We sell parts to builders of camera and survey drones, who supply their own motors, propellers, battery and electronics. We need a bare four-rotor aircraft frame, sold as a kit.

1. Volume is 120 kits a year. Each should cost us no more than 100 euros, fasteners included.
2. Each motor gives 22.6 N of thrust and 0.5 N m of torque, and weighs up to 200 g with its propeller. Its base has M3 threads on a 19 x 25 mm cross, and a shaft clip 8 mm across stands 1.5 mm out. It comes with M3 x 8 screws, which should enter the base by 3 mm.
3. Propellers are 381 mm across, with tips at least 50 mm apart.
4. The frame carries 2 kg of battery, electronics and payload, above or below the body. A 36 mm square board with M3 holes on a 30.5 mm square mounts inside.
5. Without propellers it fits in 570 x 570 x 270 mm and weighs under 700 g.
6. Leave 180 mm free under the body for a camera. Users must be able to set neighbouring feet anywhere from 250 to 350 mm apart. The loaded craft must stand on a 15 degree slope.
7. It survives a 3 g landing on two feet, and 20 N sideways at a foot without the leg shifting.
8. Rotor shafts come out upright within 3 degrees without a jig.
9. Each motor's leads, a 10 mm bundle, run protected to the body. A motor can be changed without dismantling its arm.
10. The user assembles the frame and replaces broken parts with hand tools, without glue or drilling.
11. It is used outdoors in dry weather and may lie in a car at 60 °C.
12. The pilot can tell front from rear in flight.

---

**1. What the frame has to carry**

- Take-off mass is at most 0.7 + 2 + 4 × 0.2 = 3.5 kg, or 34 N. Four motors give 90 N, so every arm must take full thrust.
- A 3 g landing on two feet puts 3 × 34.3 / 2 = 51.5 N on each foot.
- A 20 N side push at a foot 225 mm below the arm twists the arm with 4.5 N m.

**2. Rotor spacing**

Propellers of 381 mm with a 50 mm gap need motors at least 305 mm from the centre. I choose 332 mm. Neighbouring shafts are then 470 mm apart and the tips clear by 88 mm. The propeller also stays 61 mm outside the body's corner, which leaves room for a battery on top.

**3. Tubes for arms, not one flat cross**

A flat cross has few pieces. To match the stiffness of a 16 x 14 mm tube (1,331 mm⁴) in the same material, an arm 34 mm wide must be 7.8 mm thick. That is 264 mm² of section against 47 mm², and one broken arm scraps the whole cross. So four tubes run out along the diagonals.

Aluminium tube is cheaper. The arms and legs total 2,008 mm, and aluminium would add 109 g to a frame estimated at 613 g, which breaks the 700 g limit. Roll-wrapped carbon tube weighs 147 g in all.

At full thrust the moment where the arm enters the body is 22.6 × (332 − 79) = 5.7 N m. The section modulus is 166 mm³, so the stress is 34 MPa.

**4. A body of two plates and eight clamp halves**

Two 2 mm plates lie 26 mm apart: the 16 mm tube and 5 mm of clamp above and below it. The plates carry the arm's moment as push and pull, 5.7 N m / 28 mm = 204 N. Over the top plate's narrowest 41 mm² that is 5 MPa, before local bending.

Carbon sheet is stiffer and stronger, but dearer. The cost aim decides for phenolic laminate in the bottom plate. In the top plate it would leave too thin a margin in one case (see the check), so that plate is carbon sheet.

The same sixteen screws squeeze the tubes and build the body. Opposed clamp corners leave a 37.4 mm channel, so the 36 mm board slides in and is screwed from below.

**5. Holding a thin tube without blocking it**

A bolt through the tube would leave 5.5 mm on each side, too little for a 10 mm lead bundle. Glue rules out repair. Each joint is therefore a split clamp whose halves stay 1.6 mm apart, so all the screw force reaches the tube.

At both ends of an arm, each half has a 4.8 mm peg in a 5 mm cross hole. The pegs locate the tube and leave 12 mm between their tips for the leads. Their play allows 0.1 / 7.6 rad, or 0.75 degrees, at each end: 1.5 degrees of shaft tilt in all. A lip with a 13.2 mm passage keeps the leads off the tube's cut edge.

**6. A motor that comes off with its block closed**

The block splits at the tube's level. The upper half alone carries the motor. The motor screws enter from below through 6.2 mm holes in the lower half, and the inner one also passes through a 6.5 mm cross hole in the tube.

At 0.5 N m a motor screw pulls about 830 N, which would make plastic creep. Each screw tightens on a 5 mm steel bush instead, at 106 MPa. An M3 x 8 screw then enters the motor by exactly 3 mm.

**7. Legs on the arms, set by hand**

Legs at the body's corners, 80 mm out and leaning 13 degrees, would put the feet only 182 mm apart. Brackets that slide on the round arms give 209 to 488 mm; the normal setting gives 314 mm.

The lean moves each foot 49 mm outward. With plumb legs at the inner stop and the load's centre 270 mm up, the craft would tip at 14 degrees. With the lean it tips at 21.

The arm has no holes for the bracket, so friction holds it. The seats are relieved at the crown, and the tube wedges between two lands, which about doubles the force that grips it. The leg never needs setting, so it is pegged.

**8. Processes for 120 kits**

- **Clamps, blocks and brackets:** there are five shapes. If a mould costs 3,000 euros, five add 125 euros to each kit in the first year, which is over the whole aim. They are printed in ABS, since PLA softens near 60 °C.
- **Plates:** drilled and routed, with no tooling. The carbon one is cut with its fibres along the arms.
- **Feet:** EPDM, pressed in a simple two-part mould. It stands weather and grips the tube without a fastener.
- **Bought:** tubes cut and drilled, screws, nuts, washers, inserts, bushes, and red shrink sleeves for the front legs.

**Making**

1. Print the root clamps with the plate face on the bed, the motor seats on their motor face, and the caps on their washer face.
2. Print the cheeks on their outer face, so that landing loads run along the layers.
3. Set four inserts and four bushes in each motor seat with a hot tip.
4. Shrink the red bands onto two leg tubes with hot air before packing.

**Assembly and service**

1. Lay the arm on the seat's peg, add the cap, and fit four M3 x 20 screws with washers.
2. Push a foot onto each leg. Close each leg between its cheeks, and slide the bracket on from the arm's inner end.
3. Stand sixteen M3 x 35 screws in the upturned top plate. Add clamp halves, arms, the other halves, the bottom plate and lock nuts.
4. Set the stance, then tighten root and bracket screws to 0.2 N m and block screws to 0.12 N m, beyond the drag of nut or patch. Check them again after a day.
5. Keep the spare M3 x 8 motor screw under a plain nut in the front right block until that motor is fitted. Fit each motor's two screws in line with the arm before threading the leads.
6. To change an arm, remove the sixteen nuts and the bottom plate.

**Check against the brief**

1. Cost: not costed, so 100 euros isn't shown. Bought parts, plates, prints and the foot mould must be priced and summed before release. A phenolic bottom plate, printed clamps and one shared root clamp shape serve it; the carbon top plate costs more (see 2). The volume suits these processes.
2. Motor interface: met, with a 9 x 2 mm relief for the clip. Arm at full thrust: met, 34 MPa against the several hundred that carbon tube bears in bending. Top plate: to be tested. With the frame held down and one motor at full thrust, I estimate up to 44 MPa in phenolic laminate against a lasting 50 MPa, a margin of only 1.1. A break would free an arm with its propeller running, so this plate is 2 mm carbon sheet, which is several times stronger along its fibres, at a higher price and 3 g more. It must pass a full-thrust test before any kit ships.
3. Propeller gap: met, 88 mm.
4. Board: met. The 2 kg load on the plates: to be tested.
5. Size: met, 511 x 511 x 242 mm, or 515 mm square with the feet fully out. Mass: estimated 613 g, to be weighed; fully solid prints would bring it near 695 g.
6. Clearance: met, 205 mm under the screw tips. Stance: met, 209 to 488 mm. Slope: met, 21 degrees at the narrowest, with the load's centre 270 mm up.
7. Landing: to be tested. At the outer stop the arm sees 51.5 × (345 − 79) = 13.7 N m, or 82 MPa in the tube, still far below its strength. That is 1.6 times the 8.7 N m at a 350 mm stance, and the plates carry it too, so 350 mm is the widest stance to recommend. Even 8.7 N m is 1.5 times the thrust case, so the phenolic bottom plate's bending must first be worked out for it. Side push: to be tested. I estimate at least 5.3 N m of new grip against 4.5, and creep will lower it. A loss of 15% uses up the margin, so the bracket needs more screw force or a grippier lining on the arm, neither of which is in the model yet. A harder sideways landing turns the leg.
8. Upright shafts: not yet shown. 1.5 degrees come from peg play, which leaves as much again for errors in the drilled tube and the prints. Another 0.2 mm of play at each end would use that up, so the drawings must set limits for both.
9. Leads and motor change: met, with a 12 mm way. The leads must be drawn out of the block to reach the two screws in line with the arm.
10. Hand tools: met, with 2 and 2.5 mm hex keys, a 5.5 mm spanner and a small torque driver, as long as motor seats and front legs, spares too, ship with their inserts, bushes and bands fitted. The motor screws take thread locker, but no joint of the frame is glued. Liquid locker can crack ABS, so a type that is safe on it must be named in the kit's instructions.
11. Outdoors and 60 °C: to be tested for clamp grip after heat. Sunlight makes ABS brittle, so a UV-stable grade or a coat of paint is still to be chosen.
12. Heading: two 70 mm red bands, to be tested at flying distance.

design.py (build123d, millimetres) builds the pieces and their assembly, and ends with product, the parts list, where each made piece names the folder of its shop programs. Its other words: bodies: what moves as one, the first standing still; joins: how the copies of a body hold; joints: a tree, each at 0 in the pose drawn; holds_by: the pair that keeps a setting, or hand, or load; lifted: off the floor for this move; stops: copies that meet at the end of a range; order: each copy with the way it comes from, and how far; show: about six seconds of the product at work; carries: the load of its use; yearly: how many are made in a year; spec: the ratings, loads, sizes and flows of such a product; turn: leaves its place by turning; tools: tool points with their payload.

FILE: design.py
from math import acos, cos, degrees, pi, radians, sin, sqrt, tan

from build123d import *


# Frame
ARM_ANGLES = (225, 315, 45, 135)  # front left, front right, rear right, rear left
ARM_HEIGHT = 225
MOTOR_RADIUS = 332
BRACKET_RADIUS = 173
LEG_LEAN = 13

# Tubes: standard 16 x 14 roll-wrapped carbon
TUBE_D = 16
TUBE_BORE = 14
ARM_LENGTH = 294
ARM_START = 44  # radius of the inner end
LEG_LENGTH = 208
LEG_START = 12  # from the arm's axis
CROSS_HOLE_D = 5  # through both walls, for a clamp's pegs
KEY_HOLE_D = 6.5  # through both walls of an arm, for the inner motor screw and its key
CARBON_DENSITY = 1.55e-3

# All clamps: the halves touch nothing but the tube
CLAMP_GAP = 1.6
RELIEF_DEPTH = 0.3  # in a leg bracket a seat's crown stands clear, so that the tube wedges between two lands as in a vee
CHEEK_RELIEF = 14  # between the lands
PEG_D, PEG_TIP, PEG_CHAMFER = 4.8, 6, 0.4  # a peg in each half clocks the tube and keeps it in; its tip is so far from the tube's axis
LEAD_WAY_D, LIP = 13.2, 4  # a lip keeps the buyer's motor leads off the tube's cut end
LEAD_IN = 0.5
BED_CHAMFER = 0.4
PRINTED_HOLE_D, PRINTED_MOUTH_D = 3.4, 4.2  # M3 clearance and its lead-in

# Plates
PLATE_SIZE = 135
PLATE_T = 2
PLATE_GAP = 26
CORNER_RADIUS = 80  # from the centre to a cut corner
CORNER_ROUND = 4
RIM = 9
WEB = 34
WINDOW_APEX_ROUND = 18
WINDOW_ROUND = 4
LOW_WINDOW_DEPTH = 11
CENTRE_HOLE_D = 26
SLOT_RADIUS, SLOT_LENGTH, SLOT_WIDTH = 56, 33, 7
PLATE_HOLE_D, PLATE_MOUTH_D = 3.2, 3.8  # M3 clearance and its lead-in
ROOT_SCREW_RADII = (43, 73)
SCREW_SPAN = 23  # across a tube
BOARD_PATTERN = 30.5  # standard square of 36 mm boards, which slide in between two root clamps and are screwed from below

# Root clamp
ROOT_LENGTH, ROOT_WIDTH, ROOT_ROUND = 40, 31, 5
ROOT_RADIUS = 59  # of its middle
ROOT_PEG_RADIUS = 52
WAIST_LENGTH, WAIST_DEPTH = 20, 4  # on each side, between the two pairs of screws

# Motor block
BLOCK_LENGTH, BLOCK_WIDTH, BLOCK_HEIGHT, BLOCK_ROUND = 34, 34, 26, 8
BLOCK_SCREW_ROWS, BLOCK_SCREW_SPAN = (11.5, -7.5), 24  # inward of the motor's axis, and across the tube
INSERT_D, INSERT_LENGTH, INSERT_HOLE_DEPTH = 4, 8, 9.4  # M3 heat-set insert
MOTOR_CROSS = (19, 25)  # standard M3 cross of 41 mm outrunners: along and across the arm
BUSH_BORE, BUSH_D, BUSH_LENGTH = 3.2, 4.5, 5  # a motor screw tightens on this bush, not on the plastic
BUSH_HEAD_D, BUSH_HEAD, BUSH_CHAMFER = 6, 1.4, 0.1
ACCESS_D = 6.2  # lets a bush or a motor screw through from below
SHAFT_RELIEF_D, SHAFT_RELIEF_DEPTH = 9, 2

# Leg bracket
BRACKET_LENGTH, BRACKET_WIDTH, BRACKET_ROUND = 31, 32, 3
BRACKET_TOP = 15.5  # above the arm's axis
BRACKET_DROP = 37  # along the leg
BRACKET_MARGIN = (BRACKET_LENGTH - SCREW_SPAN) / 2
CHEEK_WINDOW_D = 12
CHEEK_WINDOW_PITCH = 24
LEG_PEG = 33.5  # down the leg

# Foot and band
BALL_D = 27
NECK_D, NECK_HEIGHT = 18.5, 17
FOOT_GRIP = 0.6  # the rubber's bore is so much under the tube
RIBS, RIB_HEIGHT, RIB_ROUND, RIB_LENGTH = 8, 0.4, 1.5, 16  # grip ribs that fade out toward the bore's mouth
CUSHION_D = 10  # air pocket under the tube's end
BAND_LENGTH, BAND_WALL = 70, 0.25
BANDED_LEGS = 2  # the front pair

# Screws
THREAD_D, THREAD_PITCH = 3, 0.5
ROOT_SCREW_LENGTH, BRACKET_SCREW_LENGTH = 35, 40
BLOCK_SCREW_LENGTH = 20
MOTOR_SCREW_LENGTH = 8  # as sold with the motors: it reaches 3 into a motor's base
WASHER_BORE, WASHER_D, WASHER_T = 3.2, 7, 0.5  # ISO 7089 M3: they keep heads and nuts from sinking into the prints
NUT_FLATS, NUT_HEIGHT = 5.5, 2.4

LEAN = radians(LEG_LEAN)
LEG_REACH = (ARM_HEIGHT - BALL_D / 2) / cos(LEAN)  # from the arm's axis to the ball's centre
FOOT_FLOOR = LEG_REACH - LEG_START - LEG_LENGTH  # the tube's end, from the ball's centre: negative, as it lies just below
ROOT_SCREWS = [(r, side * SCREW_SPAN / 2) for r in ROOT_SCREW_RADII for side in (-1, 1)]
BUSH_SEAT = BLOCK_HEIGHT / 2 - BUSH_LENGTH + BUSH_HEAD  # from the arm's axis to the face under a bush's head
BLOCK_SCREWS = [(x, side * BLOCK_SCREW_SPAN / 2) for x in BLOCK_SCREW_ROWS for side in (-1, 1)]
MOTOR_HOLES = [*((side * MOTOR_CROSS[0] / 2, 0) for side in (-1, 1)), *((0, side * MOTOR_CROSS[1] / 2) for side in (-1, 1))]


def on_leg(down, out=0):
    """(x, z) in a bracket: so far down the leg, and so far outward of its axis."""
    return down * sin(LEAN) + out * cos(LEAN), -down * cos(LEAN) + out * sin(LEAN)


def over_arm(up, out):
    """(x, z) in a bracket: so high above the arm's axis, and so far outward of the leg's."""
    return -up * tan(LEAN) + out / cos(LEAN), up


BRACKET_SCREWS = [
    *(over_arm(BRACKET_TOP - BRACKET_MARGIN, side * SCREW_SPAN / 2) for side in (-1, 1)),
    *(on_leg(BRACKET_DROP - BRACKET_MARGIN, side * SCREW_SPAN / 2) for side in (-1, 1)),
]


def plate_outline():
    with BuildSketch() as outline:
        Rectangle(PLATE_SIZE, PLATE_SIZE)
        Rectangle(2 * CORNER_RADIUS, 2 * CORNER_RADIUS, rotation=45, mode=Mode.INTERSECT)
        fillet(outline.vertices(), CORNER_ROUND)
    return outline.sketch


def top_window():
    """The triangle between two webs and the rim on +x."""
    apex, base = WEB / sqrt(2), PLATE_SIZE / 2 - RIM
    with BuildSketch() as window:
        Polygon((apex, 0), (base, apex - base), (base, base - apex), align=None)
        fillet(window.vertices().group_by(Axis.X)[-1], WINDOW_ROUND)
        fillet(window.vertices().sort_by(Axis.X)[0], WINDOW_APEX_ROUND)
    return window.sketch


def low_window():
    """The outer strip of the same triangle."""
    apex, base = WEB / sqrt(2), PLATE_SIZE / 2 - RIM
    inner = base - LOW_WINDOW_DEPTH
    with BuildSketch() as window:
        Polygon((inner, inner - apex), (inner, apex - inner), (base, apex - base), (base, base - apex), align=None)
        fillet(window.vertices(), WINDOW_ROUND)
    return window.sketch


def plate_blank(window):
    """What both plates share: the outline, four windows, and a slot and four screw holes over each arm."""
    outline = plate_outline()
    with BuildPart() as plate:
        with BuildSketch():
            add(outline)
            with PolarLocations(0, len(ARM_ANGLES)):
                add(window, mode=Mode.SUBTRACT)
            with PolarLocations(SLOT_RADIUS, len(ARM_ANGLES), ARM_ANGLES[0]):
                SlotOverall(SLOT_LENGTH, SLOT_WIDTH, mode=Mode.SUBTRACT)
        extrude(amount=PLATE_T)
        with Locations((0, 0, PLATE_T)), PolarLocations(0, len(ARM_ANGLES), ARM_ANGLES[0]), Locations(*ROOT_SCREWS):
            CounterSinkHole(PLATE_HOLE_D / 2, PLATE_MOUTH_D / 2, counter_sink_angle=90)
    return plate.part


def make_top_plate():
    """Carbon sheet, cut with its fibres along the arms."""
    blank = plate_blank(top_window())
    with BuildPart() as plate:
        add(blank)
        Hole(CENTRE_HOLE_D / 2)
    return plate.part


def make_bottom_plate():
    blank = plate_blank(low_window())
    with BuildPart() as plate:
        add(blank)
        with Locations((0, 0, PLATE_T)), GridLocations(BOARD_PATTERN, BOARD_PATTERN, 2, 2):
            CounterSinkHole(PLATE_HOLE_D / 2, PLATE_MOUTH_D / 2, counter_sink_angle=90)
    return plate.part


def seat_relief(width):
    """The section that is taken out of a seat's crown, which lies on Y."""
    with BuildSketch() as relief:
        Circle(TUBE_D / 2 + RELIEF_DEPTH)
        Rectangle(width, 2 * TUBE_D, mode=Mode.INTERSECT)
    return relief.sketch


def seat_peg():
    """It stands on the crown of a seat that lies under the tube's axis."""
    with BuildPart() as peg:
        with BuildSketch(Plane.XY.offset(-PEG_TIP)):
            Circle(PEG_D / 2)
        extrude(amount=PEG_TIP - TUBE_D / 2 - 2 * RELIEF_DEPTH)
        chamfer(peg.edges().sort_by(Axis.Z)[-1], PEG_CHAMFER)
    return peg.part


def half_clamp(length, width, height, corner, peg_at):
    """Half a clamp for an arm's end, under the tube's axis X. The tube comes from +x and ends short of the lip.
    The seat is fully round, so that the tube's cut and drilled end can't be squeezed oval."""
    mouth, r = length / 2, TUBE_D / 2
    peg = seat_peg()
    with BuildPart() as clamp:
        with BuildSketch(Plane.XY.offset(-height)):
            RectangleRounded(length, width, corner)
        extrude(amount=height - CLAMP_GAP / 2)
        chamfer(clamp.edges().group_by(Axis.Z)[0], BED_CHAMFER)
        with BuildSketch():
            Polygon((-mouth, 0), (mouth, 0), (mouth, r + LEAD_IN), (mouth - LEAD_IN, r), (LIP - mouth, r), (LIP - mouth, LEAD_WAY_D / 2),
                    (LEAD_IN - mouth, LEAD_WAY_D / 2), (-mouth, LEAD_WAY_D / 2 + LEAD_IN), align=None)
        revolve(axis=Axis.X, mode=Mode.SUBTRACT)
        with Locations((peg_at, 0, 0)):
            add(peg)
    return clamp.part


def make_root_clamp():
    half = half_clamp(ROOT_LENGTH, ROOT_WIDTH, PLATE_GAP / 2, ROOT_ROUND, ROOT_PEG_RADIUS - ROOT_RADIUS)
    with BuildPart() as clamp:
        add(half)
        with BuildSketch(), Locations((sum(ROOT_SCREW_RADII) / 2 - ROOT_RADIUS, 0)), GridLocations(0, ROOT_WIDTH, 1, 2):
            SlotOverall(WAIST_LENGTH, 2 * WAIST_DEPTH)
        extrude(amount=-PLATE_GAP / 2, mode=Mode.SUBTRACT)
        with Locations(Pos(-ROOT_RADIUS, 0, -CLAMP_GAP / 2), Pos(-ROOT_RADIUS, 0, -PLATE_GAP / 2) * Rot(180, 0, 0)), Locations(*ROOT_SCREWS):
            CounterSinkHole(PRINTED_HOLE_D / 2, PRINTED_MOUTH_D / 2, counter_sink_angle=90)
    return clamp.part


def block_half():
    """Half a motor block, with its peg on the motor's axis."""
    return half_clamp(BLOCK_LENGTH, BLOCK_WIDTH, BLOCK_HEIGHT / 2, BLOCK_ROUND, 0)


def make_motor_cap():
    """The lower half. The motor's four screws pass right through it, so a motor goes on and off with the block closed."""
    half = block_half()
    with BuildPart() as cap:
        add(half)
        with Locations((0, 0, -CLAMP_GAP / 2)), Locations(*BLOCK_SCREWS):
            CounterSinkHole(PRINTED_HOLE_D / 2, PRINTED_MOUTH_D / 2, counter_sink_angle=90)
        with Locations(*MOTOR_HOLES):
            Hole(ACCESS_D / 2)
    return cap.part


def make_motor_seat():
    """The upper half, with the motor face at the bottom. It alone carries the motor, on four bushes."""
    half = block_half()
    with BuildPart() as seat:
        add(half)
        with Locations(*MOTOR_HOLES):
            CounterBoreHole(BUSH_D / 2, ACCESS_D / 2, BUSH_SEAT)
        with Locations((0, 0, -CLAMP_GAP / 2)), Locations(*BLOCK_SCREWS):
            CounterSinkHole(INSERT_D / 2, INSERT_D / 2 + BED_CHAMFER, INSERT_HOLE_DEPTH, counter_sink_angle=90)
        with BuildSketch(Plane.XY.offset(-BLOCK_HEIGHT / 2)):
            Circle(SHAFT_RELIEF_D / 2)
        extrude(amount=SHAFT_RELIEF_DEPTH, mode=Mode.SUBTRACT)
    return seat.part


def make_left_cheek():
    """The half of a leg bracket on +y of the arm's axis X. The leg is pegged; the arm is not, so that the stance can be set."""
    half, r, down = BRACKET_LENGTH / 2, TUBE_D / 2, (sin(LEAN), 0, -cos(LEAN))
    relief, peg = seat_relief(CHEEK_RELIEF), seat_peg()
    with BuildPart() as cheek:
        with BuildSketch(Plane.XZ.offset(-CLAMP_GAP / 2)) as side:
            Polygon(on_leg(BRACKET_DROP, -half), on_leg(BRACKET_DROP, half), over_arm(BRACKET_TOP, half), over_arm(BRACKET_TOP, -half), align=None)
            fillet(side.vertices(), BRACKET_ROUND)
            with Locations(on_leg(0), on_leg(CHEEK_WINDOW_PITCH)):
                Circle(CHEEK_WINDOW_D / 2, mode=Mode.SUBTRACT)
        extrude(amount=-(BRACKET_WIDTH - CLAMP_GAP) / 2)
        chamfer(cheek.edges().group_by(Axis.Y)[-1], BED_CHAMFER)
        Cylinder(r, 2 * BRACKET_LENGTH, rotation=(0, 90, 0), mode=Mode.SUBTRACT)
        chamfer(cheek.edges().filter_by(GeomType.ELLIPSE), LEAD_IN)
        with BuildSketch(Plane.YZ):
            add(relief, rotation=90)
        extrude(amount=BRACKET_LENGTH, both=True, mode=Mode.SUBTRACT)
        with BuildSketch(Plane.XZ):
            Polygon(on_leg(BRACKET_DROP), on_leg(BRACKET_DROP, r + LEAD_IN), on_leg(BRACKET_DROP - LEAD_IN, r), on_leg(LEG_START, r), on_leg(LEG_START), align=None)
        revolve(axis=Axis((0, 0, 0), down), mode=Mode.SUBTRACT)
        with BuildSketch(Plane((0, 0, 0), x_dir=(0, 1, 0), z_dir=down).offset(LEG_START)):
            add(relief, rotation=90)
        extrude(amount=BRACKET_DROP, mode=Mode.SUBTRACT)
        with Locations(Plane.XZ), Locations(on_leg(LEG_PEG)):
            add(peg)
        with Locations(Plane.XZ.offset(-CLAMP_GAP / 2)), Locations(*BRACKET_SCREWS):
            CounterSinkHole(PRINTED_HOLE_D / 2, PRINTED_MOUTH_D / 2, counter_sink_angle=90)
    return cheek.part


def make_right_cheek():
    left = make_left_cheek()
    with BuildPart() as cheek:
        add(mirror(left, Plane.XZ, mode=Mode.PRIVATE))
    return cheek.part


def make_foot():
    """A rubber ball with a conical neck, about the ball's centre."""
    ball, bore, cushion = BALL_D / 2, (TUBE_D - FOOT_GRIP) / 2, CUSHION_D / 2
    rim = Vector(NECK_D / 2, NECK_HEIGHT)
    touch = (rim.normalized() * ball).rotate(Axis.Z, -degrees(acos(ball / rim.length)))
    with BuildPart() as foot:
        with BuildSketch(Plane.XZ):
            with BuildLine():
                ThreePointArc((0, -ball), (ball, 0), touch)
                Polyline(touch, rim, (bore + LEAD_IN, NECK_HEIGHT), (bore, NECK_HEIGHT - LEAD_IN), (bore, FOOT_FLOOR), (cushion, FOOT_FLOOR))
                RadiusArc((cushion, FOOT_FLOOR), (0, FOOT_FLOOR - cushion), cushion)
                Line((0, FOOT_FLOOR - cushion), (0, -ball))
            make_face()
        revolve(axis=Axis.Z)
        with Locations((0, 0, FOOT_FLOOR)), PolarLocations(bore - RIB_HEIGHT + RIB_ROUND, RIBS, 180 / RIBS):
            Cone(RIB_ROUND, RIB_ROUND - LEAD_IN, RIB_LENGTH, align=(Align.CENTER, Align.CENTER, Align.MIN))
    return foot.part


def tube(outside, bore, length, cross_holes=()):
    """Along Z. cross_holes: (place, diameter), through both walls along Y."""
    with BuildPart() as piece:
        with BuildSketch():
            Circle(outside / 2)
            Circle(bore / 2, mode=Mode.SUBTRACT)
        extrude(amount=length)
        for z, d in cross_holes:
            with Locations(Plane.XZ), Locations((0, z)):
                Hole(d / 2)
    return piece.part


def make_arm_tube():
    """Its three cross holes lie in one plane, which sets the motor upright."""
    motor = MOTOR_RADIUS - ARM_START
    return tube(TUBE_D, TUBE_BORE, ARM_LENGTH, [(ROOT_PEG_RADIUS - ARM_START, CROSS_HOLE_D), (motor - MOTOR_CROSS[0] / 2, KEY_HOLE_D), (motor, CROSS_HOLE_D)])


def make_leg_tube():
    return tube(TUBE_D, TUBE_BORE, LEG_LENGTH, [(LEG_START + LEG_LENGTH - LEG_PEG, CROSS_HOLE_D)])


def make_red_band():
    return tube(TUBE_D + 2 * BAND_WALL, TUBE_D, BAND_LENGTH)


def button_screw(length):
    """ISO 7380 M3."""
    head_d, head_height, crown_d, band, key, key_depth, tip = 5.7, 1.65, 2.6, 0.25, 2, 1.1, 0.35
    r = THREAD_D / 2
    with BuildPart() as screw:
        with BuildSketch(Plane.XZ):
            with BuildLine():
                Polyline((crown_d / 2, head_height), (0, head_height), (0, -length), (r - tip, -length),
                         (r, tip - length), (r, 0), (head_d / 2, 0), (head_d / 2, band))
                RadiusArc((head_d / 2, band), (crown_d / 2, head_height), -THREAD_D)
            make_face()
        revolve(axis=Axis.Z)
        with BuildSketch(Plane.XY.offset(head_height)):
            RegularPolygon(key / 2, 6, major_radius=False)
        extrude(amount=-key_depth, mode=Mode.SUBTRACT)
    return screw.part


def make_root_screw():
    return button_screw(ROOT_SCREW_LENGTH)


def make_bracket_screw():
    """ISO 4762 M3."""
    head_d, head_height, key, key_depth, edge = 5.5, 3, 2.5, 1.6, 0.3
    with BuildPart() as screw:
        Cylinder(head_d / 2, head_height, align=(Align.CENTER, Align.CENTER, Align.MIN))
        Cylinder(THREAD_D / 2, BRACKET_SCREW_LENGTH, align=(Align.CENTER, Align.CENTER, Align.MAX))
        rims = screw.edges().filter_by(GeomType.CIRCLE).sort_by(Axis.Z)
        chamfer([rims[0], rims[-1]], edge)
        with BuildSketch(Plane.XY.offset(head_height)):
            RegularPolygon(key / 2, 6, major_radius=False)
        extrude(amount=-key_depth, mode=Mode.SUBTRACT)
    return screw.part


def make_block_screw():
    return button_screw(BLOCK_SCREW_LENGTH)


def make_motor_screw():
    return button_screw(MOTOR_SCREW_LENGTH)


def make_washer():
    return tube(WASHER_D, WASHER_BORE, WASHER_T)


def make_insert():
    with BuildPart() as insert:
        Cylinder(INSERT_D / 2, INSERT_LENGTH, align=(Align.CENTER, Align.CENTER, Align.MAX))
        Hole(THREAD_D / 2)
    return insert.part


def make_motor_bush():
    """A headed compression limiter with a knurled shank, about the face under its head."""
    with BuildPart() as bush:
        Cylinder(BUSH_D / 2, BUSH_LENGTH - BUSH_HEAD, align=(Align.CENTER, Align.CENTER, Align.MAX))
        chamfer(bush.edges().sort_by(Axis.Z)[0], BUSH_CHAMFER)
        Cylinder(BUSH_HEAD_D / 2, BUSH_HEAD, align=(Align.CENTER, Align.CENTER, Align.MIN))
        Hole(BUSH_BORE / 2)
    return bush.part


def make_plain_nut():
    """ISO 4032 M3."""
    with BuildPart() as nut:
        with BuildSketch():
            RegularPolygon(NUT_FLATS / 2, 6, major_radius=False)
        extrude(amount=NUT_HEIGHT)
        Hole(THREAD_D / 2)
    return nut.part


def make_lock_nut():
    """ISO 10511 M3."""
    height, collar_d, edge = 4, 5.2, 0.4
    hexagon = make_plain_nut()
    with BuildPart() as nut:
        add(hexagon)
        Cylinder(collar_d / 2, height, align=(Align.CENTER, Align.CENTER, Align.MIN))
        chamfer(nut.edges().sort_by(Axis.Z)[-1], edge)
        Hole(THREAD_D / 2)
    return nut.part


# Places. An arm's frame has x outward along the tube.
ARMS = [Pos(0, 0, ARM_HEIGHT) * Rot(0, 0, angle) for angle in ARM_ANGLES]
OVER = Rot(180, 0, 0)
ROOTS = [arm * Pos(ROOT_RADIUS, 0, 0) for arm in ARMS]
BLOCKS = [arm * Pos(MOTOR_RADIUS, 0, 0) * Rot(0, 0, 180) for arm in ARMS]
BRACKETS = [arm * Pos(BRACKET_RADIUS, 0, 0) for arm in ARMS]
FEET = [bracket * Rot(0, -LEG_LEAN, 0) * Pos(0, 0, -LEG_REACH) for bracket in BRACKETS]
NUT_SIDES = (1, -1, -1, 1)  # every bracket has its nuts toward the front
CROSS_SCREWS = [bracket * Pos(x, 0, z) * Rot(90 * side, 0, 0) for bracket, side in zip(BRACKETS, NUT_SIDES) for x, z in BRACKET_SCREWS]
CAP_SCREWS = [block * Pos(x, y, 0) * OVER for block in BLOCKS for x, y in BLOCK_SCREWS]
BODY_HALF = PLATE_GAP / 2 + PLATE_T
SPARE = BLOCKS[1] * Pos(0, MOTOR_CROSS[1] / 2, 0)  # each motor brings its own four screws; the front right block holds a spare under a nut

if __name__ == "__main__":
    root_clamp, motor_seat, motor_cap = make_root_clamp(), make_motor_seat(), make_motor_cap()
    left_cheek, right_cheek, foot = make_left_cheek(), make_right_cheek(), make_foot()
    arm_tube, leg_tube, red_band = make_arm_tube(), make_leg_tube(), make_red_band()
    root_screw, bracket_screw, block_screw = make_root_screw(), make_bracket_screw(), make_block_screw()
    washer, lock_nut, insert, motor_bush = make_washer(), make_lock_nut(), make_insert(), make_motor_bush()
    assembly = Compound(children=[
        Pos(0, 0, ARM_HEIGHT - BODY_HALF) * make_bottom_plate(),  # Bottom plate-1
        Pos(0, 0, ARM_HEIGHT + PLATE_GAP / 2) * make_top_plate(),  # Top plate-1
        *[root * way * root_clamp for way in (Rot(), OVER) for root in ROOTS],  # Root clamp
        *[arm * Pos(ARM_START, 0, 0) * Rot(90, 90, 0) * arm_tube for arm in ARMS],  # Arm tube
        *[arm * Pos(x, y, BODY_HALF) * root_screw for arm in ARMS for x, y in ROOT_SCREWS],  # Root screw
        *[arm * Pos(x, y, -BODY_HALF) * OVER * lock_nut for arm in ARMS for x, y in ROOT_SCREWS],  # Lock nut
        *[block * OVER * motor_seat for block in BLOCKS],  # Motor seat
        *[block * Pos(x, y, BUSH_SEAT) * OVER * motor_bush for block in BLOCKS for x, y in MOTOR_HOLES],  # Motor bush
        *[place * Pos(0, 0, -CLAMP_GAP / 2) * insert for place in CAP_SCREWS],  # Insert
        *[block * motor_cap for block in BLOCKS],  # Motor cap
        *[place * Pos(0, 0, BLOCK_HEIGHT / 2 + WASHER_T) * block_screw for place in CAP_SCREWS],  # Block screw
        *[bracket * left_cheek for bracket in BRACKETS],  # Left cheek
        *[bracket * right_cheek for bracket in BRACKETS],  # Right cheek
        *[place * way * Pos(0, 0, BRACKET_WIDTH / 2) * washer for way in (Rot(), OVER) for place in CROSS_SCREWS],  # Washer
        *[place * Pos(0, 0, BLOCK_HEIGHT / 2) * washer for place in CAP_SCREWS],  # Washer
        *[place * Pos(0, 0, BRACKET_WIDTH / 2 + WASHER_T) * bracket_screw for place in CROSS_SCREWS],  # Bracket screw
        *[place * Pos(0, 0, -BRACKET_WIDTH / 2 - WASHER_T) * OVER * lock_nut for place in CROSS_SCREWS],  # Lock nut
        *[place * Pos(0, 0, FOOT_FLOOR) * leg_tube for place in FEET],  # Leg tube
        *[place * foot for place in FEET],  # Foot
        *[place * Pos(0, 0, NECK_HEIGHT) * red_band for place in FEET[:BANDED_LEGS]],  # Red band
        SPARE * Pos(0, 0, BUSH_SEAT - BUSH_HEAD) * OVER * make_motor_screw(),  # Motor screw-1
        SPARE * Pos(0, 0, BLOCK_HEIGHT / 2) * make_plain_nut(),  # Plain nut-1
    ])


LEGS = ("front left leg", "front right leg", "rear right leg", "rear left leg")
COUNT = len(ARM_ANGLES)
NUMBERS = range(1, COUNT + 1)
ROOT_NUTS, BRACKET_NUTS = COUNT * len(ROOT_SCREWS), len(CROSS_SCREWS)
UP, DOWN = [0, 0, 1], [0, 0, -1]
# A slack bracket slides from the top plate's corner to the motor block.
SLIDE_IN = CORNER_RADIUS - BRACKET_RADIUS + BRACKET_ROUND - over_arm(BRACKET_TOP - BRACKET_ROUND, BRACKET_ROUND - BRACKET_LENGTH / 2)[0]
SLIDE_OUT = MOTOR_RADIUS - BLOCK_LENGTH / 2 - BRACKET_RADIUS - over_arm(BED_CHAMFER - BLOCK_HEIGHT / 2, BRACKET_LENGTH / 2)[0]
THRUST = 22.6
PAYLOAD = 2  # kg


def copies(name, count, start=0):
    return [f"{name}-{start + k + 1}" for k in range(count)]


def printed(folder):
    return {"folder": folder, "material": "ABS", "finish": "black plastic"}


def carbon_tube(length):
    grams = round(pi / 4 * (TUBE_D**2 - TUBE_BORE**2) * length * CARBON_DENSITY, 1)
    return {"bought": f"roll-wrapped carbon fibre tube {TUBE_D} x {TUBE_BORE} x {length}, cross-drilled", "material": "carbon fibre", "finish": "black plastic", "grams": grams}


def bracket_screws(k):
    return copies("Bracket screw", len(BRACKET_SCREWS), k * len(BRACKET_SCREWS))


def bracket_nuts(k):
    return copies("Lock nut", len(BRACKET_SCREWS), ROOT_NUTS + k * len(BRACKET_SCREWS))


def head_washers(k):
    return copies("Washer", len(BRACKET_SCREWS), k * len(BRACKET_SCREWS))


def nut_washers(k):
    return copies("Washer", len(BRACKET_SCREWS), BRACKET_NUTS + k * len(BRACKET_SCREWS))


def of_block(name, k, start=0):
    return copies(name, len(BLOCK_SCREWS), start + k * len(BLOCK_SCREWS))


def bands(k):
    return [f"Red band-{k + 1}"] if k < BANDED_LEGS else []


def leg_copies(k):
    return [*(f"{name}-{k + 1}" for name in ("Left cheek", "Right cheek", "Leg tube", "Foot")), *bands(k),
            *bracket_screws(k), *head_washers(k), *nut_washers(k), *bracket_nuts(k)]


def outward(k):
    return [cos(radians(ARM_ANGLES[k])), sin(radians(ARM_ANGLES[k])), 0]


def leftward(k, side=1):
    x, y, _ = outward(k)
    return [-side * y, side * x, 0]


def down_leg(k):
    x, y, _ = outward(k)
    return [x * sin(LEAN), y * sin(LEAN), -cos(LEAN)]


def washered(screws, washers, way):
    """Each screw takes its washer, and goes in from that way."""
    return [step for screw, ring in zip(screws, washers) for step in (
        {"group": f"{screw} with washer", "steps": [{"put": [screw]}, {"put": [ring], "from": [-v for v in way], "travel": 45}]},
        {"put": [f"@{screw} with washer"], "from": way, "travel": 50})]


def leg_steps(k):
    """One cheek lies on the bench, and its screws guide the other."""
    n, nut_side = k + 1, leftward(k, NUT_SIDES[k])
    first, second = ("Right cheek", "Left cheek")[::NUT_SIDES[k]]
    return [
        {"put": [f"{first}-{n}"]},
        *washered(bracket_screws(k), head_washers(k), leftward(k, -NUT_SIDES[k])),
        {"group": f"strut {n}", "steps": [
            {"put": [f"Leg tube-{n}"]},
            *({"put": [band], "from": down_leg(k), "travel": 100} for band in bands(k)),
            {"put": [f"Foot-{n}"], "from": down_leg(k), "travel": 30},
        ]},
        {"put": [f"@strut {n}"], "from": nut_side, "travel": 40},
        {"put": [f"{second}-{n}"], "from": nut_side, "travel": 30},
        {"put": nut_washers(k), "from": nut_side, "travel": 15},
        {"put": bracket_nuts(k), "from": nut_side, "travel": 15},
    ]


def arm_steps(k):
    """The seat lies on its motor face, and its peg takes the tube. The leg slides on from the inner end."""
    n = k + 1
    return [
        {"put": [f"Motor seat-{n}"]},
        {"put": of_block("Motor bush", k), "from": DOWN, "travel": 20},
        {"put": of_block("Insert", k), "from": DOWN, "travel": 15},
        {"put": [f"Arm tube-{n}"], "from": DOWN, "travel": 20},
        {"put": [f"Motor cap-{n}"], "from": DOWN, "travel": 20},
        *washered(of_block("Block screw", k), of_block("Washer", k, 2 * BRACKET_NUTS), DOWN),
        {"group": f"leg {n}", "steps": leg_steps(k)},
        {"put": [f"@leg {n}"], "from": [-v for v in outward(k)], "travel": BRACKET_RADIUS - ARM_START + BRACKET_LENGTH},
    ]


def all_legs(motion, value, seconds):
    return {"move": {f"{leg}.{motion}": value for leg in LEGS}, "seconds": seconds}


product = {
    "name": "AXL30 carbon fibre quadcopter frame kit",
    "yearly": 120,
    "pieces": {
        "Top plate": {"folder": "top_plate", "material": "carbon fibre", "finish": "black plastic"},
        "Bottom plate": {"folder": "bottom_plate", "material": "phenolic laminate", "finish": "black plastic"},
        "Root clamp": printed("root_clamp"),
        "Motor seat": printed("motor_seat"),
        "Motor cap": printed("motor_cap"),
        "Left cheek": printed("left_cheek"),
        "Right cheek": printed("right_cheek"),
        "Foot": {"folder": "foot", "material": "rubber EPDM", "finish": "black rubber"},
        "Arm tube": carbon_tube(ARM_LENGTH),
        "Leg tube": carbon_tube(LEG_LENGTH),
        "Red band": {"bought": f"heat-shrink sleeve 19 x {BAND_LENGTH}", "material": "PVC", "finish": "#b80c20 plastic", "grams": 1},
        "Root screw": {"bought": f"ISO7380 M3x{ROOT_SCREW_LENGTH}", "finish": "stainless steel"},
        "Bracket screw": {"bought": f"ISO4762 M3x{BRACKET_SCREW_LENGTH}", "finish": "stainless steel"},
        "Motor screw": {"bought": f"ISO7380 M3x{MOTOR_SCREW_LENGTH}", "finish": "blackened steel"},
        "Block screw": {"bought": f"button head screw M3x{BLOCK_SCREW_LENGTH} with nylon locking patch", "material": "steel", "finish": "blackened steel", "grams": 1.2,
                        "threads": [{"male": True, "d": THREAD_D, "pitch": THREAD_PITCH, "from": [0, 0, 0], "to": [0, 0, -BLOCK_SCREW_LENGTH]}]},
        "Insert": {"bought": f"INSERT M3x{INSERT_LENGTH}"},
        "Motor bush": {"bought": f"knurled headed compression limiter for M3, {BUSH_D} x {BUSH_LENGTH}", "material": "steel", "finish": "blackened steel", "grams": 0.45},
        "Washer": {"bought": "ISO7089 M3"},
        "Lock nut": {"bought": "ISO10511 M3"},
        "Plain nut": {"bought": "ISO4032 M3"},
    },
    "bodies": {"frame": ["Bottom plate-1"], **{leg: leg_copies(k) for k, leg in enumerate(LEGS)}},
    "joins": [
        *([copy, f"Motor seat-{k + 1}", "press"] for k in range(COUNT) for name in ("Insert", "Motor bush") for copy in of_block(name, k)),  # set with a hot tip
        *([f"Foot-{n}", f"Leg tube-{n}", "press"] for n in NUMBERS),
        *([f"Red band-{n}", f"Leg tube-{n}", "press"] for n in NUMBERS[:BANDED_LEGS]),  # shrunk on with hot air
    ],
    # Nothing is driven or hinged, and in flight nothing moves: these are settings, made by hand along and about each arm.
    # The two upper screws of a bracket are slackened before a setting and tightened after it, while the lower pair and the pegs keep the leg in
    "joints": [{"name": leg, "type": "turn-slide", "on": "frame", "moves": leg, "at": list(BRACKETS[k].position), "axis": outward(k),
                "range": {"slide": [SLIDE_IN, SLIDE_OUT], "turn": [-180, 180]}, "holds_by": [f"Left cheek-{k + 1}", f"Arm tube-{k + 1}"], "lifted": True}
               for k, leg in enumerate(LEGS)],
    "stops": [{"joint": f"{leg}.slide", "at": at, "between": [f"Left cheek-{n}", stop]}
              for n, leg in zip(NUMBERS, LEGS) for at, stop in ((SLIDE_IN, "Top plate-1"), (SLIDE_OUT, f"Motor cap-{n}"))],
    # Torque beyond the drag of nut or patch: root and bracket screws 0.2 N m, block screws 0.12; motor screws 0.5, with thread locker.
    # The body is built upside down: the root screws stand in the top plate as guide pins, and each arm lies on its bracket's flat top.
    # The band slides on wide before it is shrunk
    "order": [
        {"put": ["Top plate-1"]},
        {"put": copies("Root screw", ROOT_NUTS), "from": UP, "travel": 40},
        {"put": copies("Root clamp", COUNT, COUNT), "from": DOWN, "travel": 40},
        *(step for k, n in enumerate(NUMBERS) for step in ({"group": f"arm {n}", "steps": arm_steps(k)}, {"put": [f"@arm {n}"], "from": DOWN, "travel": 40})),
        {"put": copies("Root clamp", COUNT), "from": DOWN, "travel": 25},
        {"put": ["Bottom plate-1"], "from": DOWN, "travel": 15},
        {"put": copies("Lock nut", ROOT_NUTS), "from": DOWN, "travel": 15},
        {"put": ["Motor screw-1"], "from": DOWN, "travel": 35},
        {"put": ["Plain nut-1"], "from": UP, "travel": 15},
    ],
    "show": [all_legs("slide", 120, 1.5), all_legs("slide", -50, 2), all_legs("slide", 0, 1), all_legs("turn", 8, 0.75), all_legs("turn", 0, 0.75)],
    "tools": [{"on": "Bottom plate-1", "at": [0, 0, ARM_HEIGHT - BODY_HALF], "payload_kg": PAYLOAD}],
    # The load is strapped on the top plate, or hangs from the bottom plate on the buyer's 10 mm spacers, clear of the screws' tips.
    "carries": [{"on": [plate], "newtons": 10 * PAYLOAD} for plate in ("Top plate-1", "Bottom plate-1")],
    "spec": {
        "size": [540, 540, 240],
        "grams": 613,
        "loads": [{"on": f"Motor seat-{n}", "newtons": THRUST, "way": UP, "at": list((block * Pos(0, 0, BLOCK_HEIGHT / 2)).position)} for n, block in zip(NUMBERS, BLOCKS)],
    },
}
